To: design team
Subject: kick-off, tracked robotic pool cleaner

Owners of small family pools want an electric robot that does the floor and walls while they do something else. We want a tracked cleaner for pools up to 10 x 5 m and 3 m deep, and plan to sell 30,000 a year.

It runs from our existing poolside supply unit: 30 V DC, 100 W at most, standing 3.5 m back from the water at any side. One run should clean the floor in 2 hours.

It must hold 1 kg of wet leaves and at least 2 litres of debris, and keep back grit of 0.25 mm. The owner should see how full it is, and empty it without tools and without turning the robot over.

Use is wet and outdoors, in full sun and chlorinated water. Salt-water pools are wanted too. Everything electrical in the water must be IP68 at 3 m. The standard 12 mm test finger must not touch fast-moving parts.

People haul these machines out full of water, so the place where they take hold must stand a 130 N pull. Where the debris container is lifted, allow 45 N.

The robot has to fit a shelf bay 400 mm long, 330 mm wide and 350 mm high, and weigh no more than 6.5 kg dry, without its cable.

Cost aim: 120 euros ex works with cable, for a shop price near 500 euros.

We are a mid-sized pool-equipment maker with our own assembly, toolroom and test tank. Around us are the usual suppliers: metal pressing and turning, casting, plastics and rubber moulding, blow moulding, extrusion, powder metal, sheet and foam converting, springs, electronics, motors and cable sets.

The designer's answer:

**What holds it down, and what moves the dirt**

The supply sets the scale. Out of 100 W I can give the pump about 60 W and the tracks about 25 W. The pump also has to hold the robot on a wall, so I start with the water.

I aim for 11 m³/h, or 3.06 L/s. The suction slot in the floor is 155 x 28.5 mm and rides 9 mm above the pool floor. Water enters under its edges through 367 x 9 = 3,300 mm², at about 0.9 m/s. The jet leaves through an oval throat of 37.6 x 52 mm, or 1,535 mm². Its thrust is 1000 x 0.00306² / 0.001535 = 6 N.

A jet straight up would press the tracks down but give no help in climbing. I lean it back about 55 degrees, which leaves 3.5 N of pressing and 5 N of forward push. Flooded, the robot should weigh about 6 N, so on a wall the push carries most of the weight and the tracks supply the rest. Two foam floats high on the flanks, with both motors below them, keep it upright.

The debris container can be a bag in the belly or a basket that lifts out of the top. The bag is cheaper, but the robot must be turned over to reach it, which the brief forbids. With a top basket, the pump can't stand over it. So the basket takes the front and the pump stands upright behind it, at x = -69. Water rises through the slot, lifts a sprung flap, passes the mesh and goes back to the propeller. The basket holds about 2.7 L. Its eight panels of 0.2 mm mesh have 471 cm² of open window, so the water crosses at only 65 mm/s.

The propeller is 63 mm across with 40 mm pitch, in a 66 mm bore. At 2,800 rpm it would move 5.5 L/s without slip, so 3.06 L/s asks for 55% of that; whether mesh and ducts let it through is to be measured. It sits directly on the shaft of a 50 W, 0.17 N m brushed motor.

**One motor for two tracks**

The plain way to steer is a gearmotor for each track. That means a second motor, shaft seal, pair of bearings and bridge circuit, and the cost aim speaks against it. I use one reversible gearmotor and two ratchets.

The gearmotor gives 1.5 N m at 110 rpm. A 12-tooth pinion runs inside the 44-tooth rim of the left rear wheel, so the wheel turns at 30 rpm. With the belt line at 51 mm radius, that is 9.6 m/min. A second pinion in the same rim turns a cross shaft to the right side. There, one ratchet drives the right wheel forward and another holds it in reverse. Forward is straight; in reverse the left track swings the robot round the held right one. With tracks 246 mm apart, it turns at 160 / 246 = 0.65 rad/s, or 37 degrees a second.

This has two prices. The robot always turns the same way, so the cable needs a swivel. And in reverse one track must beat the jet's 5 N push, with perhaps 3 N of grip, so the controller slows the pump during turns.

At the motor's 2.2 N m peak, the pinion sees 2.2 / 0.012 / cos 20° = 195 N. It overhangs the outer bearing's middle by 22.4 mm. Bending there is 195 x 22.4 / 50 = 87 MPa in an 8 mm stainless 316 shaft. Doubled for the bearing's press fit it is 174 MPa, still under the steel's proof stress and fatigue limit of about 200 MPa. With the bearings 10.5 mm apart, the outer one carries 195 x 32.9 / 10.5 = 610 N, within a 608's static rating of 1,370 N. An Oldham coupling takes up the offset between gearmotor and shaft.

The brush needs no motor. It lies between the front wheels, and the left one turns it through a square. Its blades reach 1.4 mm past the tread and bend on the floor.

**Keeping 3 m of water out**

Sealing the whole body would need long joints and a lot of ballast. I seal only one box with both motors and the board, and let the rest flood. The pressure at 3 m is 29 kPa. The flat walls are 3 mm thick and span at most 78 mm across their shorter side, so the bending stress is about 0.5 x 0.029 x 78² / 3² = 10 MPa. Glass-filled PBT breaks near 130 MPa, so it carries that easily. The cover is pushed inward, so water pressure helps its gasket.

Two 8 x 24 x 7 double-lip seals guard the shafts. Moulding alone won't hold bearing and seal seats, so those are bored afterwards. Power enters through a keyed M16 socket, and a moulded strain relief in an anchor on the box takes the cable's pull. Inside, the leads have slack, so the cover lifts off with the board still plugged in.

The cable is bought complete: 16.5 m of 3 x 1 mm², with swivel and plug. The farthest corner of the pool, on its floor, is about 15 m from the supply. The conductors' loop resistance is 0.58 ohm. Both motors at their ratings take 62 + 24 = 86 W, and the cable about 5 W more.

**Materials at 30,000 a year**

That volume pays for moulds, and a moulded piece can carry its own bosses, ducts and pilots. Shells, front grip and canister handle are ASA, for the sun. The chassis is PP: tough, light and good for thread-forming screws. The side frames hold the axles in line, so they get 30% glass. Wheels, pinions and bushes are acetal, which runs in water without grease. The tracks are TPU, moulded 0.6% short, so stretching them on sets the tension without a tensioner; how much of it the TPU keeps over time is to be tested. Ratchet wheels, pawls and coupling hubs are sintered stainless, because their outlines would be costly to mill. The lid is clear polycarbonate, so the owner sees the load.

**Putting it together and opening it again**

The motor block is built first and can be leak-tested by itself. It drops into the chassis on four screws; then come the rear housing, cable and shell. The left side frame follows, then the brush, then the right frame that shuts the brush in. Shafts, pinions, wheels, tracks and covers go on from the sides, and the canister drops in last. Folding its handle hooks it under two pegs in the shell; raising the handle frees it. The weak point in service is the brush, which comes out only after the right cover, track, rear wheel, freewheel and side frame.

**Where it meets the brief**

- Shelf bay of 400 x 330 x 350 mm: met, at about 356 x 292 x 312 mm over tracks, wheel discs and outlet; the brush blades hang 1.4 mm lower.
- Mass: met, at 5.5 kg of the 6.5 kg allowed.
- Debris: volume met, at 2.7 L for the 2 L asked. Whether 1 kg of wet leaves packs into it needs a trial. The 0.2 mm mesh stops 0.25 mm grit, but the lid closes on the basket's rim with a gap of 0.1 mm, and whether moulded pieces keep to that is to be tested. Even with 1 kg of leaves counted on top of a basket full of water, and about 0.6 kg for the canister, the lift is 4.3 x 9.81 = 42 N, inside the 45 N; leaves displace water, so it is less in truth.
- View and emptying: met, through a clear lid and from above, without tools.
- 2-hour run: to be tested. One perfect pass of 50 m² with a 0.18 m brush takes 29 minutes, but turns are timed and the course isn't planned.
- Walls: missed for now, and the grip is to be tested. The forward push is a little under the weight, and grip must supply the rest. Nose-down pitching by the jet is also close on the floor: an estimated 0.7 N m against 1.1 N m from the weight. On an upright wall the weight pulls along the tracks, and balances the jet only if its centre lies 0.7 / 6 = 0.12 m off the wall; the high floats bring it closer in. So before release the outlet must lean back less, by an angle still to be worked out, which costs some push and asks more of the grip.
- Cable reach: met. The longest way is 3.7 m over the ground and 11.1 m through the water, or 14.8 m out of 16.5 m.
- 100 W: met at rated load, at about 91 W, if the board's own losses, still to be added up, stay within the other 9 W. With the traction motor at its 1.5 A limit the sum passes 100 W, so the pump must be slowed then.
- IP68 at 3 m: the walls are strong enough; the seals are to be tested.
- Test finger: the guards leave gaps of about 8 mm on both sides of the propeller. How far the finger's tip reaches is to be tested.
- 130 N pull: 65 N on each grip screw is under 1 MPa of thread shear. The shell under the washers and its joints to the chassis are to be tested.
- 45 N at the handle: its pins press on the lid with 1.5 MPa. Latch and hinge are to be tested.
- Sun and chlorine: ASA and stainless serve this; ageing is to be tested. The lid's polycarbonate must be a UV-stabilised grade, and the acetal, which chlorine can attack, needs a grade proven in pool water.
- Salt water: missed for now. The springs are 301 and 304 wire and should become 316. The sintered ratchet wheels and pawls have no grade yet, and need 316L.
- Cost: not costed; pieces, assembly and cable must be priced against the 120 euros before release. One traction motor, a brush without its own drive, standard seals and a small sealed volume serve it.

design.py (build123d, millimetres) builds the pieces and their assembly, and ends with product, the parts list, where each made piece names the folder of its shop programs. Its other words: bodies: what moves as one, the first standing still; joins: how the copies of a body hold; joints: a tree, each at 0 in the pose drawn; after: joints that move first; holds_by: the pair that keeps a setting, or hand, or load; stops: copies that meet at the end of a range; couples: gears, screws, belts and cables; followers: pushed along until they touch; rolls: how it runs on the floor; springs: their two ends; cables: drawn only; order: each copy with the way it comes from, and how far; show: about six seconds of the product at work; comes_out: pulls right out; along: threaded on before the wire is fixed; pushed: stays until it is moved on; yearly: how many are made in a year; spec: the ratings, loads, sizes and flows of such a product; drives: what moves each axis; tools: tool points with their payload; tolerances: datums, sizes and fits that matter, by piece. Part 1 of 3:

FILE: design.py
"""Tracked robotic pool cleaner: x forward, y to its left, z up."""

import math
from functools import cache

from build123d import *


DRAFT = 0.7  # degrees, on every moulded wall that has no other
WALL = 2.5
SCREW_HOLE, SCREW_PILOT, BOSS = 3.9, 2.8, 8  # thread-forming screw 3.5 x 13
SMALL_HOLE, SMALL_PILOT, SMALL_BOSS = 3.3, 2.32, 6.6  # thread-forming screw 2.9 x 9.5
HARD_PILOT, SMALL_HARD_PILOT = 2.95, 2.5  # in glass-filled PBT and in PC, which split round a tighter one
PIN, PIN_LENGTH, PIN_TIGHT, PIN_FREE = 3, 20, 2.95, 3.3  # grooved pin ISO 8743 3 x 20

# Body. A row: x, z on the middle plane; x, y, z of the bevel's inner edge; x, z of its outer edge
SHELL = 2.8
HULL = [(173, 85, 162.5, 125, 85, 150, 85), (172, 125, 161.5, 125, 125, 148.5, 125), (169.5, 165, 159, 124, 164, 145.5, 163),
        (159.5, 202, 150.5, 123, 198, 138, 194), (140, 234, 133, 122, 227, 123, 216), (108, 257, 103, 123, 248, 96, 232),
        (62, 274, 59, 124, 263, 57, 244), (5, 281, 5, 124, 269, 5, 251), (-50, 280, -49, 122, 270, -47, 252),
        (-100, 272, -94, 119, 264, -84, 247), (-139, 255, -121, 116, 250, -101, 238), (-153, 228, -131, 115, 227, -106, 223),
        (-140, 193, -122, 115, 199, -101, 202), (-113, 165, -101, 118, 171, -85, 178), (-65, 139, -61, 123, 143, -54, 153),
        (-5, 119, -4, 128, 122, -1, 128), (60, 100, 60, 130, 102, 61, 108)]
FLANK, FLANK_RADII = (50, 144, 76), (960, 2400)  # the side panels' widest point; their radii in plan and upright
BEVEL_BLEND, SCOOP_BLEND, GRIP_BLEND = 4, 3, 3
SEAM_Z, SEAM_RISE = 224, 0.14
SEAM = [(185, 102), (150, 105.5), (105, 110), (47, 119), (-5, 133), (-53, 155), (-84, 179.6), (-99.6, 202.6), (-104.4, SEAM_Z)]
SCOOP = [(111, 180, 44), (119, 166, 48), (132, 154, 51), (150, 145, 53), (170, 139.4, 54.5), (188, 137, 55.2), (244, 134.6, 57.5)]  # hand recess: z, x, half width
BADGE, BADGE_Z = (70, 29), 208
GRIP = [(0, 190.5), (66, 190.5, 8), (78, 203, 5), (121, 207, 4), (104, 176, 60), (86, 158, 22), (0, 154, 1200)]  # y, z
GRIP_PROUD, GRIP_SCREW, GRIP_SEAT = 4.2, (92, 188), 147.5
NOSE_SCREW = (163, 39)  # a driver reaches it between the blades of the brush
TOWER, TOWER_TOP = (-88, 104), 250  # joins the two shells
TAB_SCREW, TAB_SEAT, WING_Z = (9, 108), 135.5, 122.5  # joins the lower shell to the chassis, and is reached through the canister's opening
NECK = [(30, 0), (30, 91.5), (-48, 91.5, 60), (-106, 54, 60), (-123.5, 0, 95)]
NECK_Z, NECK_FLARE, NECK_FRONT = 106.5, 7, -4
NOSE_BEAD, NOSE_BEAD_TOP = 0.6, [(158, 105.6), (176, 109)]  # along the nose's lower edge: how proud it stands; x, z of its top

# Outlet
PUMP_X = -69
NOZZLE_R, NOZZLE_SEAT = 49.5, 258
NOZZLE = [(-66, 255, 66, 74, 0), (-68, 271.5, 48, 53, 5), (-72.5, 280, 36.5, 42, 16), (-81, 288, 27.5, 34.5, 33), (-88.5, 294.5, 22, 29.5, 54)]  # x, z, half axes, lean
NOZZLE_BORE = [(-66, 253, 64.5, 72.5, 0), (-68, 269.5, 46, 51, 5.5), (-72, 278.3, 34.5, 39.8, 17), (-80.3, 286.5, 25, 31.4, 35), (-87.9, 293.3, 18.8, 26, 56)]  # its inside, up to the throat
NOZZLE_SCREWS = [(PUMP_X + 44.6 * math.cos(math.radians(a)), 44.6 * math.sin(math.radians(a))) for a in (0, 110, -110)]

# Canister
LID = [(-78, 0), (-72, 116.5, 2), (30, 121.5, 900), (136, 117.5, 27), (150, 71, 4), (132.5, 59, 8), (131, 0)]
LID_GAP, LEDGE = 0.4, 4
WELL = [(-58.7, 0), (-58.7, 111, 22), (69, 111, 2), (69, 96.3, 2), (-28.6, 96.3, 14), (-28.6, 54, 4), (18.6, 34, 9), (18.6, 0)]  # the handle lies in it
HANDLE_PIVOT = (54, 259.5)
HANDLE = [(-57.6, 0), (-57.6, 110, 21), (HANDLE_PIVOT[0], 110), (HANDLE_PIVOT[0], 97.3), (24, 97.3), (18, 100.5), (-29.8, 100.5, 18), (-29.8, 0)]
HANDLE_DEPTH, WELL_DEPTH, HANDLE_SWING = 9, 9.1, 90
FORK, FORK_Y, HANDLE_SPRING_SEAT = 3.3, (99.7, 107.1), 258.4  # a spring in each hub folds the handle
ARCH = [(-60, 312.5, 73), (-27, 300.3, 71)]  # x, top, radius
LOCK_RADIUS, LOCK_PEG, HOOK_Y = 14, 6, (107.2, 109.7)  # the handle's hooks close under two pegs of the shell
MOUTH = [(22, 0), (22, 36, 12), (-25.5, 56, 3), (-25.5, 85, 4), (123, 85, 5), (123, 0)]
MOUTH_Z, BASKET_DRAFT, BASKET_WALL = 245, 1.2, 2.2
RIM_X, RIM_Z, RIM_SLOPE = 22, 252, 12.4
INLET_Z, SUMP_Z = 108.5, 50
HOPPER_SIDE = [(-65, 312), (-10, SUMP_Z), (31, SUMP_Z), (66, INLET_Z), (135, INLET_Z), (135, 312)]
HOPPER_FRONT = [(0, SUMP_Z), (60, SUMP_Z), (92, 130), (92, 312), (0, 312)]
MESH, MESH_LAP = 0.3, 3
LID_SCREWS = [(-13, 90.2, 273), (114.5, 62, 245.5)]  # x, y, seat
LID_HINGE, LATCH_PIVOT, FLAP_HINGE = (128, 219), (9, 243), (107, 115)
LID_SWING, LATCH_SWING, FLAP_SWING, KNUCKLE_Y, FLAP_PIN_Y = 85, 16, 70, (72, 82), 65
CHEEK_Y, LID_PLAY = (85.6, 88.4), 0.4  # the lid's hinge cheeks, and their side play on the knuckles' collars
LATCH_SPRING_X, LATCH_SPRING_LENGTH = -6, 18
CATCH_X, CATCH_Z = 7, 226
APRON, APRON_Z = [*MOUTH[:2], (-25.5, 56, 8), (-50, 40), (-50, 0)], 213  # the shell's floor in the basket's notch

# Running gear. Wheels, covers and tracks are built with z pointing outward from the track's inner edge
REAR, FRONT = (-121, 56), (131, 48)
REAR_RIM, FRONT_RIM, REAR_TEETH, FRONT_TEETH = 50, 42, 32, 27
TRACK_Y, TRACK_WIDTH, BAND, LUG = 103, 40, 3, 3
TRACK_TEETH, LUG_PERIODS, TOOTH_FROM, TOOTH_TO, TRACK_TOOTH = 80, 20, 13, 36, 2.5
TRACK_SHORT, DISC_FLANGE = 1.2, 2.5  # the track is moulded so much short at each end: stretched on by 0.6%, each run pulls with about 18 N
WHEELBASE = math.dist(REAR, FRONT)
RAKE = math.degrees(math.atan2(REAR[1] - FRONT[1], FRONT[0] - REAR[0]))
WRAP = math.asin((REAR_RIM - FRONT_RIM) / WHEELBASE)
CHASSIS_Y, FLOOR_Z, FRAME_Y, HOUSING_R, BAY_R = 92, 9, 92, 53, 51.5
HOOD_Z, HOUSING_SEAM = FRONT[1] + BAY_R, 50
FRAME_STATIONS, FRAME_OFFSET, SPIGOT = (70, 187), 26, 11  # along the frame from the rear axle
COVER_SEAT = 22
TAIL = (-117, 56)  # centre of the round rear housing
HOUSING_SCREW, HOUSING_SEAT = (-138, 74), 89
DRAIN_X, DRAIN_LEAN, DRAIN_PEGS, DRAIN_PEG_Z, DRAIN_WINDOWS = -163, 0.6, (-57, -19, 19, 57), 65, (-38, 0, 38)
SHAFT, SHAFT_FLAT = 8, 3  # a flat lies 3 from the axis; four make a square of 6
BUSH_D, BUSH_LENGTH, BUSH_FLANGE, BUSH_KEY = 12, 5, 1.2, (6.7, 1.8, 2.6)  # the key: radius, width, length
TUBE_END, REAR_TUBE_END, HUB_FROM, HUB_TO = 124.3, 116.5, 125.8, 133.8
MODULE, PINION_TEETH, RING_TEETH, SHIFT = 2, 12, 44, 0.3
CENTRES = MODULE * (RING_TEETH - PINION_TEETH) / 2
PINION_Y, SQUARE_Y, SOCKET_END, PINION_WEB = 98.9, 103.4, 111.4, 113.4  # the first is 0.4 outside the bushes
RATCHET_ROOT, RATCHET_TIP, RATCHET_LAND, RATCHET_LOBES = 5.6, 7.2, 15, 3  # radii, and degrees of a lobe's tip
PAWL_WIDTH, PAWL_ROOM, PAWL_STROKE = 18, 12.7, RATCHET_TIP - RATCHET_ROOT  # it slides in a pocket of this width and radius
BACKSTOP_BOSS = 16  # its face keeps the backstop's pawl in the pocket, as a bush's flange keeps the other
BRUSH_LENGTH, BRUSH_R, BRUSH_ROWS, TUBE_D, TUBE_WALL, TUBE_LENGTH = 179, 49, 12, 50, 2.5, 173  # stretched on the tube, the blades reach 1.4 past the tread, and bend on the floor
BRUSH_GAPS, BRUSH_GAP, BLADE_ROOT, BLADE_TIP = [(-53, 0, 53), (-65, -39, -13, 13, 39, 65)], 7, 2.2, 1
BRUSH_HOLES = (26.5, 53)  # one row of four, between two rows of blades

# Sealed motor block
BOX = [(-116, 0), (-116, 70, 8), (-34, 70, 8), (-34, 0)]
BOX_Z, BOX_FLANGE, BOX_RIM, BOX_ROOF, BOX_WALL = 22, 4.2, 12.5, 86, 3
TURRET = [(PUMP_X - 34.5, 0), (PUMP_X - 34.5, 42, 10), (PUMP_X + 33, 42, 10), (PUMP_X + 33, 0)]
TURRET_TOP, MOTOR_Z, MOTOR_SCREW, MOTOR_FLANGE, MOTOR_LENGTH, MOTOR_BOSS = 186, 173, 22.5, 4, 93, 24
GUIDE_Z, GUIDE_TOP, GUIDE_BORE, GUIDE_SCREW, VANES = 202, 264, 66, (23, 35), 9
PROPELLER_Z, PROPELLER_D, PROPELLER_PITCH, PROPELLER_SOCKET = 204, 63, 40, 20
BOX_SCREWS = [(x, side * y) for x, y in ((-124, 24), (-119, 73.5), (-68, 78), (-31, 73.5), (-26, 24)) for side in (1, -1)]
BOX_FEET = [(x, y) for x in (-134.5, -15.5) for y in (-48, 48)]
GEARMOTOR_Y, BRACKET_Z, BRACKET_SCREW, SADDLE_Y, SADDLE_POST = 40, 71.5, (12, 55), -51.7, 8
BEARING_D, BEARING_WIDTH, BEARINGS_Y = 22, 7, (73, 83.5)  # two 608
BEARING_SEAT, BEARING_LAND = 21.98, 8.007  # light press fits: 22 N7 in the box, 8 k5 on the shaft
SEAL_D, SEAL_DEPTH, SEAL_LEAD, SEAL_Y, SEAL_LAND, SEAL_BOSS = 24, 7.3, 1.2, 90.8, 7.95, 30.4  # seat to DIN 3760, 8 x 24 x 7; the bearing slides over the land without touching it
BOARD, BOARD_AT, BOARD_HOLES = (66, 96), (-75, -13, 29), [(x, y) for x in (-28, 28) for y in (-43, 43)]
SOCKET, SOCKET_FLAT, DESICCANT = (-48.6, -55.4), 7.4, (-55, 50)  # the socket's flat lies so far from its axis
RELIEF_AT, RELIEF_BLOCK, BOOT, CABLE = (-82, -49, 117.5), (12, 14), 10, 6  # the floating cable's strain relief
PLUGS = {"supply": (24, -28, 3.96), "traction": (24, -10, 2.5), "pump": (24, 28, 7.92)}  # x, y on the board, and the span of the two poles

SIDE, NOSE = Plane.XZ, Plane.YZ  # sketches in x, z and in y, z
SIDES = (1, -1)  # left, right


def polar(r, degrees, centre=(0, 0)):
    return centre[0] + r * math.cos(math.radians(degrees)), centre[1] + r * math.sin(math.radians(degrees))


def on_axle_line(along, across=0):
    """x, z of a point of the side frame."""
    return polar(across, 90 - RAKE, polar(along, -RAKE, REAR))


DRIVE, CROSS, BACKSTOP = on_axle_line(CENTRES), on_axle_line(-CENTRES), on_axle_line(0, CENTRES)


def both(half, axis=1):
    """A whole outline from the half that begins and ends on its middle line."""
    other = [tuple(-v if k == axis else v for k, v in enumerate(p)) for p in half[-2:0:-1]]
    whole = [*half, *other]
    return [p for k, p in enumerate(whole) if p[axis] or len(p) > 2 or whole[k - 1][1 - axis] != p[1 - axis]]


def rectangle(x0, x1, y0, y1, r=0):
    return [(x0, y0, r), (x1, y0, r), (x1, y1, r), (x0, y1, r)]


def grown(corners, grow):
    """The corners (x, y, radius) of an outline that is moved outward by grow."""
    points, moved = [Vector(c[0], c[1]) for c in corners], []
    hand = math.copysign(1, sum(a.cross(b).Z for a, b in zip(points, points[1:] + points[:1])))
    for k, p in enumerate(points):
        a, b = (p - points[k - 1]).normalized(), (points[(k + 1) % len(points)] - p).normalized()
        p += Vector(a.Y + b.Y, -a.X - b.X) * (hand * grow / (1 + a.dot(b)))
        moved.append((p.X, p.Y, max(corners[k][2] + grow * math.copysign(1, a.cross(b).Z * hand), 0.3) if len(corners[k]) > 2 and corners[k][2] else 0))
    return moved


def outline(corners, grow=0.0, z=0.0):
    """A closed wire through corners (x, y, radius), moved outward by grow."""
    corners, bends = grown(corners, grow), []
    points = [Vector(x, y, z) for x, y, _ in corners]
    for k, p in enumerate(points):
        a, b, r = (p - points[k - 1]).normalized(), (points[(k + 1) % len(points)] - p).normalized(), corners[k][2]
        turn = math.atan2(a.cross(b).Z, a.dot(b))
        reach = r * math.tan(abs(turn) / 2)
        bends.append((p - a * reach, p + (b - a).normalized() * (r / math.cos(turn / 2) - r), p + b * reach) if r else (p,))
    edges = []
    for bend, following in zip(bends, bends[1:] + bends[:1]):
        edges += [Edge.make_three_point_arc(*bend)] if len(bend) > 1 else []
        edges.append(Edge.make_line(bend[-1], following[0]))
    return Wire(edges)


def prism(corners, z0, z1, draft=DRAFT, grow=0.0, true_at=None, at=Plane.XY):
    """The outline from z0 to z1, narrowing that way by its draft; it has its own size at true_at (z0)."""
    lean = math.tan(math.radians(draft)) * math.copysign(1, z1 - z0)
    first, last = (at * outline(corners, grow - lean * (z - (z0 if true_at is None else true_at)), z) for z in (z0, z1))
    return Solid.make_loft([first, last], ruled=True) if draft else Solid.extrude(Face(first), at.z_dir * (z1 - z0))


def post(d, z0, z1, centre=(0, 0), draft=DRAFT, at=Plane.XY):
    """A round boss or core pin: d across at z0, narrowing toward z1."""
    base, height = at * Location((*centre, z0), (0 if z1 > z0 else 180, 0, 0)), abs(z1 - z0)
    if not draft:
        return Solid.make_cylinder(d / 2, height, Plane(base))
    return Solid.make_cone(d / 2, d / 2 - height * math.tan(math.radians(draft)), height, Plane(base))


def bore(d, z0, z1, centre=(0, 0), at=Plane.XY):
    return post(d, z0, z1, centre, 0, at)


def across(d, y0, y1, centre, draft=0):
    """A round along y, at centre (x, z)."""
    return post(d, -y0, -y1, centre, draft, SIDE)


def block(x0, x1, y0, y1, z0, z1):
    return Solid.make_box(abs(x1 - x0), abs(y1 - y0), abs(z1 - z0), Plane((min(x0, x1), min(y0, y1), min(z0, z1))))


def profile(corners, y0, y1, draft=0, grow=0.0):
    """An outline in x, z, drawn along y."""
    return prism(corners, -y0, -y1, draft, grow, at=SIDE)


def paired(*shapes):
    return [*shapes, *(s.mirror(Plane.XZ) for s in shapes)]


def lathe(corners):
    """An outline in r, z, turned about z."""
    return Solid.revolve(Face(SIDE * outline(corners)), 360, Axis.Z)


def around(shape, count, start=0):
    return [shape.rotate(Axis.Z, start + 360 * k / count) for k in range(count)]


def d_socket(z0, z1, play=0.05, draft=0):
    """Room for the 8 mm shaft with its flat toward +x; a deep one widens toward z1."""
    return post(SHAFT + 2 * play, z0, z1, draft=-draft) & prism(rectangle(-6, SHAFT_FLAT + play, -6, 6), z0, z1, -draft)


def square_socket(z0, z1, play=0.05, draft=0):
    """Room for a shaft's square; a deep one widens toward z1."""
    half = SHAFT_FLAT + play
    return prism(rectangle(-half, half, -half, half, 0.4), z0, z1, -draft)


# ---------------------------------------------------------------- the skin


def half_width(x, z):
    return FLANK[1] - (x - FLANK[0]) ** 2 / (2 * FLANK_RADII[0]) - (z - FLANK[2]) ** 2 / (2 * FLANK_RADII[1])


@cache
def crown(depth=0.0, bevelled=False):
    """The body's profile, crowned across its width, depth under the skin."""
    middle = [Vector(r[0], 0, r[1]) for r in HULL]
    inner = [Vector(*r[2:5]) for r in HULL]
    outer = [Vector(r[5], half_width(r[5], r[6]), r[6]) for r in HULL]
    knots = [0.0]
    for a, b in zip(inner, inner[1:]):
        knots.append(knots[-1] + (b - a).length)
    rows = []
    for k, (m, a, b) in enumerate(zip(middle, inner, outer)):
        run = lambda row: (row[min(k + 1, len(row) - 1)] - row[k]).normalized() + (row[k] - row[k - 1]).normalized() if 0 < k < len(row) - 1 else row[k or 1] - row[(k or 1) - 1]
        band = Vector(2 * (a.X - m.X), a.Y, 2 * (a.Z - m.Z)).cross(run(inner)).normalized()
        bevel = (b - a).cross(run(inner)).normalized() if bevelled else band
        rows.append((m - Vector(0, 1, 0).cross(run(middle)).normalized() * depth, a - (band + bevel) * (depth / (1 + band.dot(bevel))), b - bevel * depth + (b - a).normalized() * 4))
    curves = [[r[k] for r in rows] for k in range(3 if bevelled else 2)]
    curves.append([Vector(p.X, 165, p.Z) for p in curves[-1]])
    ring = lambda row, side: Wire([e := Edge.make_spline([Vector(p.X, side * p.Y, p.Z) for p in row], parameters=knots), Edge.make_line(e @ 1, e @ 0)])
    faces = Shell.make_loft([ring(curves[1], -1), ring(curves[0], 1), ring(curves[1], 1)]).faces()
    for side in (1, -1):
        faces += [*Shell.make_loft([ring(row, side) for row in curves[1:]], ruled=True).faces(), Face(ring(curves[-1], side))]
    return Solid(Shell(faces)).fix()


@cache
def hull(depth=0.0):
    """The whole body with its bevels and side panels, depth under the skin."""
    x, y, z = FLANK
    arc = [Vector(*polar(FLANK_RADII[0] - depth, 90 + a, (x, y - FLANK_RADII[0])), z) for a in (14, 0, -10)]
    plan = Wire([Edge.make_three_point_arc(*arc), *Wire.make_polygon([arc[2], (arc[2].X, 190, z), (arc[0].X, 190, z), arc[0]], close=False).edges()])
    axis = Axis((0, y - FLANK_RADII[1], z), (1, 0, 0))
    body = (crown(depth, True) - paired(Solid.revolve(Face(plan), 6, axis))).solid()
    return body if depth else body.fillet(BEVEL_BLEND, body.edges().sort_by(SortBy.LENGTH)[-2:])


def below_seam(lift=0.0):
    """All that lies under and behind the upper shell's edge."""
    points = [Vector(x + lift * (x < -70), -220, z + lift) for x, z in SEAM]
    corners = [points[-1], points[-1] + Vector(-100, 0, 100 * SEAM_RISE), Vector(-230, -220, 40), Vector(240, -220, 40), Vector(240, -220, points[0].Z), points[0]]
    return Solid.extrude(Face(Wire([Edge.make_spline(points), *(Edge.make_line(a, b) for a, b in zip(corners, corners[1:]))])), (0, 440, 0))


BADGE_LEAN = math.degrees(math.atan2(SCOOP[-2][1] - SCOOP[-1][1], SCOOP[-1][0] - SCOOP[-2][0]))
BADGE_X = SCOOP[-2][1] - (BADGE_Z - SCOOP[-2][0]) * math.tan(math.radians(BADGE_LEAN))


def scoop(grow=0.0):
    """The hand recess in the nose."""
    sections = []
    for k, (z, x, half) in enumerate(SCOOP):
        a, b = SCOOP[max(k - 1, 0)], SCOOP[min(k + 1, len(SCOOP) - 1)]
        slope = math.atan2(a[1] - b[1], b[0] - a[0])
        x, z, half = x - grow * math.cos(slope), z - grow * math.sin(slope), half + 0.55 * grow
        sections.append(outline([(x, -half, 16 + grow), (x + 50, -half - 30), (x + 50, half + 30), (x, half, 16 + grow)], z=z))
    return Solid.make_loft(sections[:-1]) + Solid.make_loft(sections[-2:], ruled=True)


def lid_plan(grow, z0=195):
    return prism(both(LID), 300, z0, 0.8, grow, true_at=260)


@cache
def shell_form(depth=0.0):
    """The upper shell as a solid, with recess, lid seat and outlet well, depth under its outside."""
    seat = lid_plan(LID_GAP + depth) - crown(WALL + 0.3 + depth)
    well = post(2 * (NOZZLE_R + 0.4 + depth), NOZZLE_SEAT - depth, 300, (PUMP_X, 0), -DRAFT)
    body = (hull(depth) - scoop(depth)).solid()
    if not depth:
        body = body.fillet(SCOOP_BLEND, body.faces().sort_by(SortBy.AREA)[-1].inner_wires()[0].edges())
    return (body - [seat, well]).solid()


def lock_pegs():
    return across(LOCK_PEG, 118.5, 105.5, (HANDLE_PIVOT[0], HANDLE_PIVOT[1] - LOCK_RADIUS))


def apron_room(lift=0.0, top=NOZZLE_SEAT - 1):
    return prism(both(APRON), APRON_Z + lift, top, -3, -1.4, NOZZLE_SEAT)


def apron_wall(depth=0.0):
    return post(2 * (NOZZLE_R + 4 - depth), APRON_Z - 1, NOZZLE_SEAT, (PUMP_X, 0))


@cache
def make_upper_shell():
    ribs = [prism(rectangle(GRIP_SEAT, 164, GRIP_SCREW[0] + s * 4.2, GRIP_SCREW[0] + s * 6.2), GRIP_SCREW[1] - 9, 222, -DRAFT, true_at=GRIP_SCREW[1]) for s in (1, -1)]
    tabs = prism(rectangle(HANDLE_PIVOT[0] - 9, HANDLE_PIVOT[0] + 9, 115, 119.3), HANDLE_PIVOT[1] - LOCK_RADIUS - 5, 266, -DRAFT)
    keeper = prism(rectangle(TOWER[0] + 8, TOWER[0] + 9.6, TOWER[1] - 12, TOWER[1] + 10), FLOAT_Z[2] + 0.3, 275, -DRAFT)  # holds the float down
    hanging = paired(keeper, post(BOSS, TOWER_TOP, 275, TOWER, -DRAFT), post(BOSS - 0.2, HOOD_Z + 7, 130, NOSE_SCREW, -DRAFT), *ribs, tabs)
    opening = lid_plan(-LEDGE) - block(-90, -10, -130, 130, 190, NOZZLE_SEAT + 4)
    with BuildPart() as shell:
        add(shell_form() + (crown(-NOSE_BEAD) & profile([(NOSE_BEAD_TOP[0][0], 95), (NOSE_BEAD_TOP[1][0], 95), *NOSE_BEAD_TOP[::-1]], -122, 122)) - below_seam())
        add(shell_form(SHELL) - hanging, mode=Mode.SUBTRACT)
        add(opening, mode=Mode.SUBTRACT)
        add((apron_room() & (apron_wall() + block(-60, 30, -60, 60, APRON_Z, APRON_Z + WALL))) - apron_wall(WALL))
        add(paired(lock_pegs(), post(BOSS - 0.6, HOOD_Z + 3, HOOD_Z + 9, NOSE_SCREW, -DRAFT)))
        add(bore(GUIDE_BORE + 7, 250, 270, (PUMP_X, 0)), mode=Mode.SUBTRACT)
        add([bore(SMALL_HOLE, 250, 270, p) for p in NOZZLE_SCREWS], mode=Mode.SUBTRACT)
        add(paired(post(SCREW_PILOT, TOWER_TOP, TOWER_TOP + 13.5, TOWER), post(SCREW_PILOT, HOOD_Z + 3, HOOD_Z + 17, NOSE_SCREW)), mode=Mode.SUBTRACT)
        add(paired(bore(BOSS + 0.2, GRIP_SEAT - 1, 170, GRIP_SCREW, NOSE)), mode=Mode.SUBTRACT)
    return shell.part


def neck(grow=0.0, z0=NECK_Z, z1=195):
    return prism(both(NECK), z0, z1, -NECK_FLARE, grow, true_at=NECK_Z)


def hollow_tower(centre, top, foot, depth):
    """A screw tower that is open from below; depth under its outside."""
    return post(14 - 2 * depth, top - depth, foot - depth, centre, -DRAFT)


TAB_Z = WING_Z + 0.3


def tab_cup(depth=0.0):
    """It sits over a post of the chassis."""
    return hollow_tower(TAB_SCREW, TAB_SEAT + WALL, TAB_Z + 1, depth)


def float_key(play=0.0):
    """A rib on the tower that keeps the float from turning"""
    return prism(rectangle(TOWER[0] + 5, TOWER[0] + 24, TOWER[1] - 0.9, TOWER[1] + 0.9), FLOAT_Z[0] + 9, 140, -0.55, play)


@cache
def belly_form(depth=0.0):
    """The lower shell as a solid, with its neck, depth under its outside."""
    return (hull(depth) + neck(-depth, NECK_Z - 3 * bool(depth))).solid()


def boot_slot(x0, x1, z, play):
    """A slot for the cable's boot, open toward z"""
    (_, y, centre), r = RELIEF_AT, BOOT / 2 + play
    end = centre + math.copysign(r, centre - z)
    return prism([(y - r, end, r - 0.2), (y + r, end, r - 0.2), (y + r + 0.3, z), (y - r - 0.3, z)], x0, x1, 0, at=NOSE)


@cache
def make_lower_shell():
    towers = paired(hollow_tower(TOWER, TOWER_TOP, 140, 0) + float_key())
    tab = prism(rectangle(NECK_FRONT - 4, TAB_SCREW[0] + 8, TAB_SCREW[1] - 12, TAB_SCREW[1] + 12, 2), TAB_Z, TAB_Z + WALL, 0)
    with BuildPart() as shell:
        add(belly_form() & below_seam(-0.4) & prism(rectangle(-200, NECK_FRONT, -160, 160), NECK_Z - 1, 240, 0))
        add(belly_form(SHELL), mode=Mode.SUBTRACT)
        add([(t & hull(SHELL / 2)).solid() for t in towers])
        add(paired(tab + tab_cup()))
        add(paired(hollow_tower(TOWER, TOWER_TOP, 140, WALL), tab_cup(WALL), *(bore(SCREW_HOLE, z - 5, z + 5, p) for p, z in ((TOWER, TOWER_TOP), (TAB_SCREW, TAB_SEAT)))), mode=Mode.SUBTRACT)
        add(boot_slot(-115, -95, NECK_Z - 1, 0.3), mode=Mode.SUBTRACT)
    return shell.part


def nozzle_plane(section):
    x, z, _, _, lean = section
    return Plane((x, 0, z), (math.cos(t := math.radians(lean)), 0, math.sin(t)), (-math.sin(t), 0, math.cos(t)))


def nozzle_oval(section, inset=0.0):
    points = [(*(v * (r - inset) for v, r in zip(polar(1, 30 * k), section[2:4])), 0) for k in range(12)]
    return nozzle_plane(section) * Wire([Edge.make_spline(points, periodic=True, parameters=list(range(13)))])


def nozzle_form(sections, depth=0.0):
    """The elbow through these sections; its round boss lies depth under the outside."""
    return (Solid.make_loft([nozzle_oval(s) for s in sections]) & post(2 * (NOZZLE_R - depth), NOZZLE_SEAT - depth, 330, (PUMP_X, 0))).solid()


@cache
def make_outlet_nozzle():
    with BuildPart() as nozzle:
        add(nozzle_form(NOZZLE))
        add(nozzle_form(NOZZLE_BORE, WALL) - [post(SMALL_BOSS - 0.6, NOZZLE_SEAT, 295, p, -DRAFT) for p in NOZZLE_SCREWS], mode=Mode.SUBTRACT)
        add(Solid.make_loft([nozzle_oval(NOZZLE_BORE[-1]), nozzle_oval(NOZZLE[-1], WALL)], ruled=True), mode=Mode.SUBTRACT)  # the throat flares to a thick lip
        add([post(SMALL_PILOT, NOZZLE_SEAT, NOZZLE_SEAT + 8.5, p) for p in NOZZLE_SCREWS], mode=Mode.SUBTRACT)
    return nozzle.part


GRIP_BAR, GRIP_POCKET = 63, 20.5  # half length of the part that the hand closes on; pitch of its six pockets


@cache
def make_front_grip():
    plan = prism(both(GRIP, 0), 135, 185, 1.5, true_at=165, at=NOSE)
    bar = prism(rectangle(-GRIP_BAR, GRIP_BAR, 140, 210), 150, 185, -1, at=NOSE)
    pockets = [prism(rectangle(k * GRIP_POCKET + 1, (k + 1) * GRIP_POCKET - 1, 159, 187.5, 1.5), 150, 185, 1, true_at=165, at=NOSE) for k in range(-3, 3)]
    with BuildPart() as grip:
        add(plan & crown(-GRIP_PROUD))
        fillet(grip.faces().sort_by(Axis.X)[-1].edges(), GRIP_BLEND)
        add(crown(-0.2) - bar - paired(post(BOSS - 0.4, GRIP_SEAT + 0.2, 170, GRIP_SCREW, -DRAFT, NOSE)), mode=Mode.SUBTRACT)
        add(crown(7) & block(140, 185, -70, 70, 140, 210), mode=Mode.SUBTRACT)
        add([(p & crown(WALL - GRIP_PROUD)).solid() for p in pockets], mode=Mode.SUBTRACT)
        add(paired(post(SCREW_PILOT, GRIP_SEAT, GRIP_SEAT + 12.6, GRIP_SCREW, at=NOSE)), mode=Mode.SUBTRACT)
    return grip.part


def make_badge():
    with BuildPart() as badge:
        with BuildSketch():
            SlotOverall(*BADGE)
        extrude(amount=0.5)
    return badge.part


# Trim. Flooded, the robot weighs 6 N, most of it on the rear axle: 1.1 N m about the front end of the tracks.
FLOAT, FLOAT_Z = rectangle(-102, -2, 88, 122, 6), (186, 227, TOWER_TOP - 3)


@cache
def make_left_float():  # slides on a screw tower and is shut in between the shells
    with BuildPart() as foam:
        add([prism(FLOAT, FLOAT_Z[1], z, 1.5) for z in FLOAT_Z[::2]])
        add(hull(SHELL + 0.3), mode=Mode.INTERSECT)
        add([post(14.1, TOWER_TOP, 180, TOWER, -DRAFT), float_key(0.25).moved(Location((0, 0, 0.5)))], mode=Mode.SUBTRACT)
    return foam.part


def make_right_float():
    with BuildPart() as foam:
        add(mirror(make_left_float(), Plane.XZ, mode=Mode.PRIVATE))
    return foam.part


# ---------------------------------------------------------------- the canister


@cache
def lid_form(depth=0.0):
    """What lies under the lid and its well, depth under their outside."""
    well = prism(both(WELL), 300, 235, 1, depth, true_at=268) - crown(WELL_DEPTH + depth)
    return (crown(depth) - well).solid()


@cache
def make_lid():
    hx, hz = HANDLE_PIVOT
    cups = [post(9.4, z - 2.2, z + 12, (x, y), -DRAFT) for x, y, z in LID_SCREWS]
    stop = prism([(hx + 10.45, 96), (hx + 12.4, 96), (hx + 9.6, 111.3), (hx + 7.65, 111.3)], 248, 270, true_at=265)  # the raised handle leans on it
    stop += [prism(rectangle(hx + gap, 70, y - 0.8, y + 0.8), 248, 270, true_at=260) for gap, y in ((10.6, 100.8), (9.6, 106.4))]
    spring_seat = prism(rectangle(hx - 27, hx - 22, 98.5, 108.5), HANDLE_SPRING_SEAT, 263, -DRAFT)
    ribs = [prism([(70, 111.4), (129, 110, 20), (139.5, 76), (138, 75.6), (127.9, 108.5, 18.5), (70, 109.9)], 200, 275, -0.55, true_at=243), prism(rectangle(70, 112, 94, 95.5), 200, 275, -0.55, true_at=250)]
    with BuildPart() as lid:
        add(lid_plan(0) & lid_form())
        add(paired(stop & crown(0.2)))
        add(lid_form(WALL) - [*paired(*cups, spring_seat), *(Compound(paired(*ribs)) - crown(WALL + 4.5)).solids()], mode=Mode.SUBTRACT)
        add(post(2 * NOZZLE_R + 1.6, 255, 300, (PUMP_X, 0), -DRAFT), mode=Mode.SUBTRACT)
        add(paired(block(hx - 24, hx + 7, 96.9, 110.6, 240, 270)), mode=Mode.SUBTRACT)  # way for the handle's hub and hook
        add(paired(across(PIN_FREE, 92, 116, HANDLE_PIVOT)), mode=Mode.SUBTRACT)
        add(paired(*(post(6.4, z, z + 12, (x, y), -DRAFT) + bore(SMALL_HOLE, z - 4, z + 1, (x, y)) for x, y, z in LID_SCREWS)), mode=Mode.SUBTRACT)
        add(paired(bore(3, 260, 290, (-72.4, 88)), bore(3, 200, 230, (144.5, 76))), mode=Mode.SUBTRACT)  # air vents
    return lid.part


def above_rim(lift=0.0):
    return Location((RIM_X, 0, RIM_Z + lift), (0, RIM_SLOPE, 0)) * block(-200, 200, -200, 200, 0, 120)


def hanging_lug(centre, r, top, y0, y1):
    """A flat lug that hangs from top and ends in a round; it thins toward its tip."""
    x, z = centre
    tab = profile([(x - r, z - r, r - 0.2), (x + r, z - r, r - 0.2), (x + r + 0.4, top), (x - r - 0.4, top)], y0 - 1, y1 + 1)
    return tab & prism(rectangle(x - 20, x + 20, y0, y1), z - r - 1, top, -DRAFT, true_at=z)


@cache
def make_lid_frame():
    """The lid's inner layer: it closes on the basket's rim, and carries hinge and latch."""
    lx, lz = LATCH_PIVOT
    fin = profile([(101, 275), (101.4, 254), (121.5, 232), (121.5, 275)], 20, 25) & prism(rectangle(90, 130, 21.8, 23.2), 230, 275, -DRAFT)
    cheek = hanging_lug(LID_HINGE, 5, 245, *CHEEK_Y) + prism(rectangle(112, 124, 84, 88.2), 233, 255, -DRAFT)
    ribs = [prism(rectangle(x, 23, y - 0.8, y + 0.8), 254, 275, -DRAFT) for x, y in ((-12, 25), (4, 15), (-11, 8.7))]
    rails = [prism(rectangle(-12.5, -10.9, -25.5, 25.5), 259, 275, -DRAFT), prism(rectangle(-11, -1, -9, 9), lz + 2 + LATCH_SPRING_LENGTH, lz + 4.4 + LATCH_SPRING_LENGTH, 0)]
    with BuildPart() as frame:
        add(prism(both(MOUTH), 290, 220, true_at=MOUTH_Z))
        add(prism(both(MOUTH), 219, 291, grow=-1.9, true_at=MOUTH_Z - 12), mode=Mode.SUBTRACT)
        add(above_rim(0.1), mode=Mode.INTERSECT)
        add(paired(fin, cheek, *ribs, hanging_lug(LATCH_PIVOT, 5, 275, 7.5, 10)) + rails)
        add(lid_form(WALL + 0.3), mode=Mode.INTERSECT)
        for (x, y, z), tie in zip(LID_SCREWS, ((-14, -12, 84, 93.4), (116, 122, 61, 63))):
            add(paired(post(SMALL_BOSS - 0.2, z - 2.2, z - 10.5, (x, y)) + prism(rectangle(*tie), z - 3.2, z - 9)))
            add(paired(post(SMALL_HARD_PILOT, z - 2.2, z - 11, (x, y))), mode=Mode.SUBTRACT)
        add(post(4.4, lz + 3 + LATCH_SPRING_LENGTH, lz + 6.9, (LATCH_SPRING_X, 0), 2))  # guides the spring and stops the latch
        add([across(PIN_FREE, -95, 95, LID_HINGE), across(PIN_FREE, -12, 12, LATCH_PIVOT)], mode=Mode.SUBTRACT)
    return frame.part


@cache
def handle_form(depth=0.0):
    """What lies under the handle's back and arch, depth under them."""
    arch = Solid.make_loft([NOSE.offset(x) * Location((0, top - r, 0), (0, 0, -90)) * Wire.make_circle(r - min(depth, 0.35 * depth + 3.6)) for x, top, r in ARCH], ruled=True)
    return (crown(depth) + arch).solid()


def lock_hook():
    inner, outer = LOCK_RADIUS + LOCK_PEG / 2 + 0.3, LOCK_RADIUS + LOCK_PEG / 2 + 6.3
    at = lambda r, a: SIDE.from_local_coords((*polar(r, a, HANDLE_PIVOT), -HOOK_Y[1] - 1))
    tip, root = [at(outer, 272), at(inner + 1.5, 280), at(inner, 274)], [at(inner, 190), at(3, 270), at(5.8, 90), at(outer, 180) + Vector(0, 0, 8.6), at(outer, 180)]
    edges = [Edge.make_three_point_arc(root[-1], at(outer, 220), tip[0]), Edge.make_three_point_arc(tip[-1], at(inner, 220), root[0])]
    plate = Solid.extrude(Face(Wire(edges + [Edge.make_line(a, b) for run in (tip, root) for a, b in zip(run, run[1:])])), (0, -5, 0))
    return (plate + across(10.8, 100, 112, HANDLE_PIVOT)) & prism(rectangle(0, 100, *HOOK_Y), 275, 230, true_at=HANDLE_PIVOT[1])


@cache
def make_handle():
    plan = lambda grow, draft: prism(both(HANDLE), 250, 320, draft, grow, true_at=262)
    hollow = plan(-2.2, DRAFT) - prism(rectangle(-70, 0, -55, 55), 240, 330, -DRAFT, true_at=275)
    x, z = HANDLE_PIVOT
    fork = prism(rectangle(x - 7, x + FORK, *FORK_Y), z - 10, z + FORK, true_at=z)
    lug = prism(rectangle(x + 2, x + 5.3, FORK_Y[0] - 2, FORK_Y[1] + 0.05), z, z - 8.5)  # the spring's short leg presses on it
    slots = [prism(rectangle(-59.5, -32.5, y - 2.7, y + 2.7), 260, 320, true_at=295) for y in (7.6 * (k - 6.5) for k in range(14))]
    with BuildPart() as handle:
        add(plan(0, DRAFT) & handle_form())
        add(handle_form(HANDLE_DEPTH), mode=Mode.SUBTRACT)
        add(paired(across(11, 97.2, 109.9, HANDLE_PIVOT)))
        add(Compound([*hollow.solids(), *slots]) & handle_form(WALL), mode=Mode.SUBTRACT)
        add(paired(lock_hook(), lug))
        add(paired(fork, across(PIN_TIGHT, 95, 112, HANDLE_PIVOT)), mode=Mode.SUBTRACT)
    return handle.part


def basket_form(depth=0.0):
    tub = prism(both(MOUTH), 290, 40, BASKET_DRAFT, -depth, true_at=MOUTH_Z)
    return (tub & profile(HOPPER_SIDE, -100, 100, grow=-depth) & prism(both(HOPPER_FRONT, 0), -80, 140, 0, -depth, at=NOSE)).solid()


def wall_plane(origin, out, lean):
    """A wall of the basket seen from outside: out is the way it faces, and it leans in toward the floor."""
    out = Vector(out)
    return Plane(origin, Vector(0, 0, 1).cross(out), out * math.cos(t := math.radians(lean)) - Vector(0, 0, math.sin(t)))


# A panel: its wall, the way its slide draws, the outline of all its windows, and the bars across them
PANELS = {
    "side": (wall_plane((0, MOUTH[3][1], MOUTH_Z), (0, 1, 0), BASKET_DRAFT), (0, 1, 0), rectangle(-110, 14, -122, -22, 3), [(-51, -45, -130, 0), (-120, 20, -73, -67)]),
    "hopper": (wall_plane((0, 60, SUMP_Z), (0, 1, 0), math.degrees(math.atan2(32, 130 - SUMP_Z))), (0, 1, 0), [(-28, 7, 3), (5, 7, 3), (14, 53, 3), (-54, 53, 3)], []),
    "ramp": (wall_plane((31, 0, SUMP_Z), (1, 0, 0), math.degrees(math.atan2(35, INLET_Z - SUMP_Z))), (1, 0, 0), [(-57, 8, 3), (57, 8, 3), (74, 60, 3), (-74, 60, 3)], [(-5, 5, 0, 70)]),
    "front": (wall_plane((MOUTH[4][0], 0, MOUTH_Z), (1, 0, 0), BASKET_DRAFT), (1, 0, 0), rectangle(-68, 68, -118, -36, 3), [(-3, 3, -130, 0)]),
    "rear": (wall_plane((MOUTH[3][0], 70, MOUTH_Z), (-1, 0, 0), BASKET_DRAFT), (-1, 0, 0), rectangle(-7, 7, -120, 8, 2), [(-20, 20, -80, -70)]),
}


def windows(name, inward, outward):
    """The windows of a panel, drawn along its slide."""
    plane, way, corners, bars = PANELS[name]
    panes = Face(outline(corners)).cut(*(Face(outline(rectangle(*b))) for b in bars)) if bars else Face(outline(corners))
    solids = [Solid.extrude((plane * f).moved(Location(Vector(way) * -inward)), Vector(way) * (inward + outward)) for f in panes.faces()]
    return paired(*solids) if plane.origin.Y else solids


def mesh_places(name):
    """A panel lies flush with the inside of its wall, so that the flow presses it on to the frame."""
    plane = PANELS[name][0].offset(-BASKET_WALL)
    flip = lambda v: Vector(v.X, -v.Y, v.Z)
    other = Plane(flip(plane.origin + plane.z_dir * MESH), flip(plane.x_dir), -flip(plane.z_dir))
    return [Location(p) for p in ((plane, other) if plane.origin.Y else (plane,))]


def basket_knuckle():
    x, z = LID_HINGE
    return profile([(121.5, z - 4.2), (x + 3.6, z - 4, 3.6), (x + 3.6, z + 4, 3.6), (121.5, z + 4.2)], *KNUCKLE_Y, DRAFT) + across(6.8, KNUCKLE_Y[1] - 1, CHEEK_Y[0] - LID_PLAY, LID_HINGE, DRAFT)


@cache
def make_basket():
    with BuildPart() as basket:
        add(basket_form())
        add((prism(rectangle(-28.5, 110, -93, 93, 5), 290, 200, 0) & above_rim(-BASKET_WALL)) - block(-40, 40, -62, 62, 200, 290))  # rim
        add(profile([(CATCH_X, CATCH_Z), (23.5, CATCH_Z), (23.5, CATCH_Z + 3.2), (CATCH_X + 2.5, CATCH_Z + 2.4), (CATCH_X, CATCH_Z + 0.8)], -12, 12))  # catch of the latch
        add(paired(profile([(CATCH_X + 1, CATCH_Z + 0.5), (23.5, CATCH_Z - 7), (23.5, CATCH_Z + 0.5)], 10.2, 12), basket_knuckle(), across(7.4, 81, FLAP_PIN_Y + PIN_LENGTH, FLAP_HINGE, DRAFT)))
        add([basket_form(BASKET_WALL), above_rim()], mode=Mode.SUBTRACT)
        for name in PANELS:
            add(windows(name, 3.2, 2), mode=Mode.SUBTRACT)
            add([place * prism(PANELS[name][2], 0, MESH, 0, MESH_LAP) for place in mesh_places(name)], mode=Mode.SUBTRACT)  # the frame is moulded on to the mesh
        with BuildSketch(Plane.XY.offset(INLET_Z)):
            with Locations((87, 0)):
                RectangleRounded(29, 142, 3)
        extrude(amount=3, mode=Mode.SUBTRACT)  # inlet
        add([across(PIN_FREE, -95, 95, FLAP_HINGE), *paired(across(PIN_TIGHT, 70, CHEEK_Y[0], LID_HINGE))], mode=Mode.SUBTRACT)
    return basket.part


def mesh_panel(name):
    """Woven polypropylene of 200 microns, cut to lap the windows; drawn as a sheet"""
    with BuildPart() as mesh:
        add(prism(PANELS[name][2], 0, MESH, 0, MESH_LAP))
    return mesh.part


def make_side_mesh():
    return mesh_panel("side")


def make_hopper_mesh():
    return mesh_panel("hopper")


def make_ramp_mesh():
    return mesh_panel("ramp")


def make_front_mesh():
    return mesh_panel("front")


def make_rear_mesh():
    return mesh_panel("rear")


FLAP_Z, FLAP_TAIL = INLET_Z + BASKET_WALL, 48


def make_inlet_flap():
    x, z = FLAP_HINGE
    tail = [polar(1, FLAP_TAIL + a, polar(r, FLAP_TAIL, FLAP_HINGE)) for r, a in ((0, -90), (9, -90), (9, 90), (0, 90))]
    with BuildPart() as flap:
        add(prism([(69.5, -75, 2), (102.5, -75), (102.5, -71.4), (x - 1.5, -71.4), (x - 1.5, 71.4), (102.5, 71.4), (102.5, 75), (69.5, 75, 2)], FLAP_Z + 0.05, FLAP_Z + 2, 0))
        add([block(71, 102, y - 0.7, y + 0.7, FLAP_Z + 1, FLAP_Z + 4) for y in range(-69, 70, 23)] + [block(85.8, 87.2, -69, 69, FLAP_Z + 1, FLAP_Z + 4)])
        add(paired(block(x - 3.5, x - 1.5, 58, 71.4, FLAP_Z + 1, z) + across(7, 58, 71.4, FLAP_HINGE) + across(5.4, 71, 79.8, FLAP_HINGE, DRAFT) + profile(tail, 62, 65)))  # the tails stop it when it is open
        add(paired(across(PIN_TIGHT, 57, 81, FLAP_HINGE)), mode=Mode.SUBTRACT)
    return flap.part


# Torsion springs, built about their axis, which runs along y: wire, radius and pitch of the coil, whole turns, direction and length of each leg, and how many degrees further it is wound when free
FLAP_SPRING = {"wire": 0.6, "r": 3.1, "pitch": 1.1, "turns": 5, "legs": ((194.5, 20), (45, 19)), "free": 35}  # on the flap, on the basket's wall
HANDLE_SPRING = {"wire": 0.7, "r": 2.6, "pitch": 0.72, "turns": 8, "legs": ((189.6, 27), (273.4, 7.5)), "free": -55}  # on the lid, on the handle
FLAP_SPRING_AT = Vector(FLAP_HINGE[0], -72.5, FLAP_HINGE[1])
HANDLE_SPRINGS_AT = [Vector(HANDLE_PIVOT[0], y, HANDLE_PIVOT[1]) for y in (FORK_Y[1] - 0.7, -FORK_Y[0] - 0.7)]


def coil_angle(spring):
    return 360 * spring["turns"] + spring["legs"][0][0] - spring["legs"][1][0] + 180


def spring_legs(spring):
    """Root and tip of each leg."""
    legs = []
    for (angle, length), hand, y in zip(spring["legs"], (-90, 90), (0, -spring["pitch"] * coil_angle(spring) / 360)):
        root = polar(spring["r"], angle + hand)
        legs.append([Vector(p[0], y, p[1]) for p in (root, polar(length, angle, root))])
    return legs


def torsion_spring(spring):
    legs, half = spring_legs(spring), spring["wire"] / 2 + 0.02
    with BuildPart() as part:
        add(across(2 * (spring["r"] + half), half, legs[1][0].Y - half, (0, 0)))
        add(across(2 * (spring["r"] - half), 5, -15, (0, 0)), mode=Mode.SUBTRACT)
        add([Solid.make_cylinder(spring["wire"] / 2, (tip - root).length, Plane(root, z_dir=tip - root)) for root, tip in legs])
    return part.part


def make_flap_spring():
    return torsion_spring(FLAP_SPRING)


def make_handle_spring():
    return torsion_spring(HANDLE_SPRING)

def make_latch():
    """Built about its pivot, z along the pin."""
    nose, toe, seat = CATCH_X - LATCH_PIVOT[0] - 0.15, CATCH_Z - LATCH_PIVOT[1] - 0.15, LATCH_SPRING_X - LATCH_PIVOT[0]
    pad = [(seat + 4.9, 2), (seat + 4.5, 3.2), (seat + 3.5, 3.2), (seat + 3.4, 2), (seat - 3.4, 2), (seat - 3.5, 3.2), (-23, 3.2, 1), (-23, -0.8, 1), (-7, -0.8), (-7, 2)]
    hook = [(4, 4, 3.5), (-4, 4, 1.5), (-5, 2), (-8, 2), (-8, -0.8), (nose - 3, -0.8, 1.5), (nose - 3, toe - 5.5, 0.8), (nose, toe - 5.5), (nose + 3.9, toe - 1), (nose + 3.9, toe), (nose, toe), (nose, -5.5, 2), (4, -3.5, 3)]
    with BuildPart() as latch:
        add([prism(shape, 0, side * z) for shape, z in ((hook, 7.2), (pad, 23)) for side in (1, -1)])  # the toe lies straight under the pivot, so a pull doesn't open it
        add([bore(PIN_TIGHT, -3, 3), post(PIN + 0.1, 3, 8, draft=-DRAFT), post(PIN + 0.1, -3, -8, draft=-DRAFT)], mode=Mode.SUBTRACT)
    return latch.part


LATCH_SPRING = {"wire": 0.6, "outer": 6.2, "active_coils": 8, "free_length": 24, "fitted_length": LATCH_SPRING_LENGTH}


def make_latch_spring():
    with BuildPart() as spring:
        with BuildSketch():
            Circle(LATCH_SPRING["outer"] / 2)
            Circle(LATCH_SPRING["outer"] / 2 - LATCH_SPRING["wire"], mode=Mode.SUBTRACT)
        extrude(amount=LATCH_SPRING_LENGTH)
    return spring.part


# ---------------------------------------------------------------- chassis and running gear

# Wings over the tracks shut the body from below, with a rim 0.35 under the shell's edge, so that little water passes by the inlet
WING = [(NECK_FRONT + 0.5, WING_Z), (20, WING_Z), (47, 117.8), (105, 108.6), (172, HOOD_Z + 2.6)]  # their top; its rear corner stands 10 under the shell's edge
WING_THICK = [(90, 3.2), (145, 2.3)]  # y, thickness
WING_PLAN = both([(-200, 0), (-200, 130), (50, 143.9, 900), (148.6, 137.9, 4), (161.2, 124.4, 4), (171.3, 62, 700), (171.3, 0)])
WING_RIM = 2.2
DUCT_TOP = INLET_Z - 0.05
SPIGOTS = [on_axle_line(along, side * FRAME_OFFSET) for along in FRAME_STATIONS for side in (1, -1)]


def brush_bay(r):
    x, z = FRONT
    return profile([(x - r - 0.45, 0), (220, 0), (220, z + r), (x - r + 0.5, z + r, r - 0.6)], -100, 100)


def drain_windows(x):
    return [block(x, DRAIN_X + 3.2, y - 14, y + 14, 54, 61) for y in DRAIN_WINDOWS]


@cache
def make_chassis():
    x, z = TAIL
    inner_r, seat = HOUSING_R - WALL, SEAL_BOSS / 2 - 0.2
    wings = Solid.make_loft([SIDE.offset(-y) * outline([*WING, *((p, q - thick) for p, q in WING[::-1])]) for y, thick in WING_THICK], ruled=True)
    rim = (profile([*((p, q - 1) for p, q in WING), (WING[-1][0], 140), (WING[0][0], 140)], -150, 150) & below_seam(-0.35)) - (
        prism(WING_PLAN, 95, 145, -DRAFT, -WING_RIM, 110) - paired(prism(rectangle(-10, WING[0][0] + WING_RIM, 122, 150), 95, 145, true_at=WING_Z)))
    duct = Solid.make_loft([outline(rectangle(43.5, 105.6, -80.4, 80.4), z=0), outline(rectangle(69.7, 104.4, -79.2, 79.2), z=DUCT_TOP)], ruled=True)
    throat = Solid.make_loft([outline(rectangle(48.3, 77, -77.5, 77.5), z=FLOOR_Z - 1), outline(rectangle(72.5, 75.9, -76.4, 76.4), z=DUCT_TOP + 1)], ruled=True)
    mouth = Solid.make_loft([outline(rectangle(76.2, 101.4, -76.9, 76.9), z=FRONT[1]), outline(rectangle(72.7, 102.2, -77.6, 77.6), z=DUCT_TOP + 1)], ruled=True)
    upstand = prism(rectangle(DRAIN_X, DRAIN_X + 2.1, -91, 91), 20, 79, DRAIN_LEAN, true_at=DRAIN_PEG_Z)
    stays = [prism(rectangle(DRAIN_X - 8, DRAIN_X + 1, y - 1.3, y + 1.3), HOUSING_SEAM, 25, -DRAFT / 2) for y in DRAIN_PEGS]
    standing = [duct, upstand, *stays, *paired(hollow_tower(HOUSING_SCREW, HOUSING_SEAT, 0, 0)), *(post(BOSS, BOX_Z, 5, p, -DRAFT) for p in BOX_FEET)]
    room = (across(2 * inner_r, -95, 95, TAIL) + block(x, 200, -95, 95, 0, 140) + block(-200, x, -95, 95, HOUSING_SEAM, 140)) - brush_bay(BAY_R + 3)
    with BuildPart() as chassis:
        add(across(2 * HOUSING_R, -CHASSIS_Y, CHASSIS_Y, TAIL) & block(-200, x, -100, 100, FLOOR_Z, HOUSING_SEAM))
        add(across(2 * inner_r - 0.6, -CHASSIS_Y, CHASSIS_Y, TAIL) & block(-200, x, -100, 100, HOUSING_SEAM, 120))
        add(profile([(x, FLOOR_Z), (WING[-1][0], FLOOR_Z), *WING[::-1], (WING[0][0], z + inner_r - 0.3), (x, z + inner_r - 0.3)], -CHASSIS_Y, CHASSIS_Y))
        add(brush_bay(BAY_R), mode=Mode.SUBTRACT)
        add((room & prism(rectangle(-200, 200, -88.5, 88.5), FLOOR_Z + WALL, 140, -0.65)) - standing, mode=Mode.SUBTRACT)
        add([rim, *paired(wings, post(BOSS + 0.3, WING_Z - 1, TAB_SEAT, TAB_SCREW))])
        add(prism(WING_PLAN, 0, 140, true_at=110), mode=Mode.INTERSECT)
        add([throat, mouth - brush_bay(BAY_R + 3)], mode=Mode.SUBTRACT)
        add(paired(*(across(BOSS + 1.1, CHASSIS_Y, CHASSIS_Y + SPIGOT, p, 1) for p in SPIGOTS)))
        add([bore(3, DRAIN_X + 1, DRAIN_X - 3, (y, DRAIN_PEG_Z), NOSE) for y in DRAIN_PEGS])  # the housing keeps the flap on them
        add(drain_windows(DRAIN_X - 1), mode=Mode.SUBTRACT)
        add(paired(*(across(SCREW_PILOT, CHASSIS_Y + SPIGOT, CHASSIS_Y - 0.5, p, DRAFT) for p in SPIGOTS), across(19.2, 95, 85, REAR, DRAFT), across(COLLAR, 95, 85, CROSS, DRAFT)), mode=Mode.SUBTRACT)
        add(profile([(DRIVE[0] - seat, DRIVE[1] - seat, seat - 0.3), (DRIVE[0] + seat, DRIVE[1] - seat, seat - 0.3), (DRIVE[0] + seat + 0.8, 120), (DRIVE[0] - seat - 0.8, 120)], 85, 95), mode=Mode.SUBTRACT)  # pilots the motor block's boss
        add(across(SHAFT + 0.8, -95, -85, BACKSTOP, DRAFT), mode=Mode.SUBTRACT)
        add(paired(hollow_tower(HOUSING_SCREW, HOUSING_SEAT, 0, WALL), *(bore(SCREW_HOLE, 85, 130, p) for p in (HOUSING_SCREW, NOSE_SCREW)), post(SCREW_PILOT, TAB_SEAT, WING_Z + 0.5, TAB_SCREW)), mode=Mode.SUBTRACT)
        add([post(SCREW_PILOT, BOX_Z, FLOOR_Z + 2, p) for p in BOX_FEET], mode=Mode.SUBTRACT)
    return chassis.part


def housing_form(depth=0.0):
    x, z, r = *TAIL, HOUSING_R - depth
    return profile([(x - r - 0.3, 30), (0, 30), (0, z + r), (x - r + 0.6, z + r, r - 0.7)], -110, 110)


def housing_ramps(depth=0.0):
    """The housing's two front corners rise to its lip; depth under their outside."""
    top = TAIL[1] + HOUSING_R
    rise = profile([(-122, top - 1.7 - depth), (-50, top + 11.5 - depth), (-50, top - 1.8 - 2 * depth), (-122, top - 1.8 - 2 * depth)], 0, 100)
    ramp = rise & prism([(52, top - 1.7 - depth), (80, top + 6.6 - depth), (100, top + 12.6 - depth), (100, top - 10), (52, top - 10)], -130, -40, 0, at=NOSE)
    if depth:
        ramp = (ramp & prism(rectangle(-130, -56 - depth, 0, CHASSIS_Y - 0.9 - depth), top - 8, top + 12)) - prism(both(NECK), top - 8, top + 12, -DRAFT, 3.8)
    return paired(ramp)


def drain_slot(grow=0.0):
    return prism(rectangle(-200, -156, -68, 68), HOUSING_SEAM - 1, HOUSING_SEAM + 4.5 + grow, 40, grow)


@cache
def make_rear_housing():
    bead = lathe([(0, -3.6), (47, -3.6), (50.4, -0.6), (50.4, 0.6), (47, 3.6), (0, 3.6)])
    beads = [Location((p[0], y, p[1]), (90, 0, 0)) * bead for y in (-80, -40, 0, 40, 80) for p in [polar(4, 140, TAIL)]]
    top = TAIL[1] + HOUSING_R
    heights = [(0, 5), (37, 5), (41, 2), (62, 2), (80, 7), (CHASSIS_Y + 1, 11), (CHASSIS_Y + 1, -4), (0, -4)]  # of the lip round the neck, across the body
    lip = prism(both(NECK), top - 3, top + 12, DRAFT, 4.2) & prism(both(heights, 0), -140, -40, 0, at=Plane((0, 0, top), (0, 1, 0), (1, 0, 0)))
    with BuildPart() as housing:
        add([housing_form(), *beads, lip, *housing_ramps()])
        add(housing_form(WALL) - paired(post(BOSS, HOUSING_SEAT, 110, HOUSING_SCREW, -DRAFT)), mode=Mode.SUBTRACT)
        add(housing_ramps(WALL), mode=Mode.SUBTRACT)
        add(prism(rectangle(-190, -56, -CHASSIS_Y + 0.1, CHASSIS_Y - 0.1), HOUSING_SEAM + 0.2, 125, 0.55), mode=Mode.INTERSECT)
        add(neck(0.5, 100, 125), mode=Mode.SUBTRACT)
        add(drain_slot(), mode=Mode.SUBTRACT)
        add(paired(post(SCREW_PILOT, HOUSING_SEAT, HOUSING_SEAT + 12, HOUSING_SCREW)), mode=Mode.SUBTRACT)
    return housing.part


DRAIN_FLAP, DRAIN_HOLE = rectangle(-64, 64, -13.6, 4.6, 2), 2.92


def make_drain_flap():
    with BuildPart() as flap:
        with BuildSketch():
            add(Face(outline(DRAIN_FLAP)))
            with Locations([(y, 0) for y in DRAIN_PEGS]):
                Circle(DRAIN_HOLE / 2, mode=Mode.SUBTRACT)
        extrude(amount=1)
    return flap.part


def two_circles(grow, z0, z1, draft=DRAFT, short=0.0):
    """The outline round both wheels, with the rear axle at the origin and the front one on +x; each end is drawn in by short."""
    def ring(extra, z):
        a = 90 - math.degrees(WRAP)
        rear = [(*polar(REAR_RIM + extra, t, (short, 0)), z) for t in (a, 180, -a)]
        front = [(*polar(FRONT_RIM + extra, t, (WHEELBASE - short, 0)), z) for t in (-a, 0, a)]
        return Wire([Edge.make_three_point_arc(*rear), Edge.make_line(rear[2], front[0]), Edge.make_three_point_arc(*front), Edge.make_line(front[2], rear[0])])
    if not draft:
        return Solid.extrude(Face(ring(grow, z0)), (0, 0, z1 - z0))
    return Solid.make_loft([ring(grow, z0), ring(grow - abs(z1 - z0) * math.tan(math.radians(draft)), z1)], ruled=True)


FRAME_RIM = TRACK_Y - FRAME_Y - 0.7
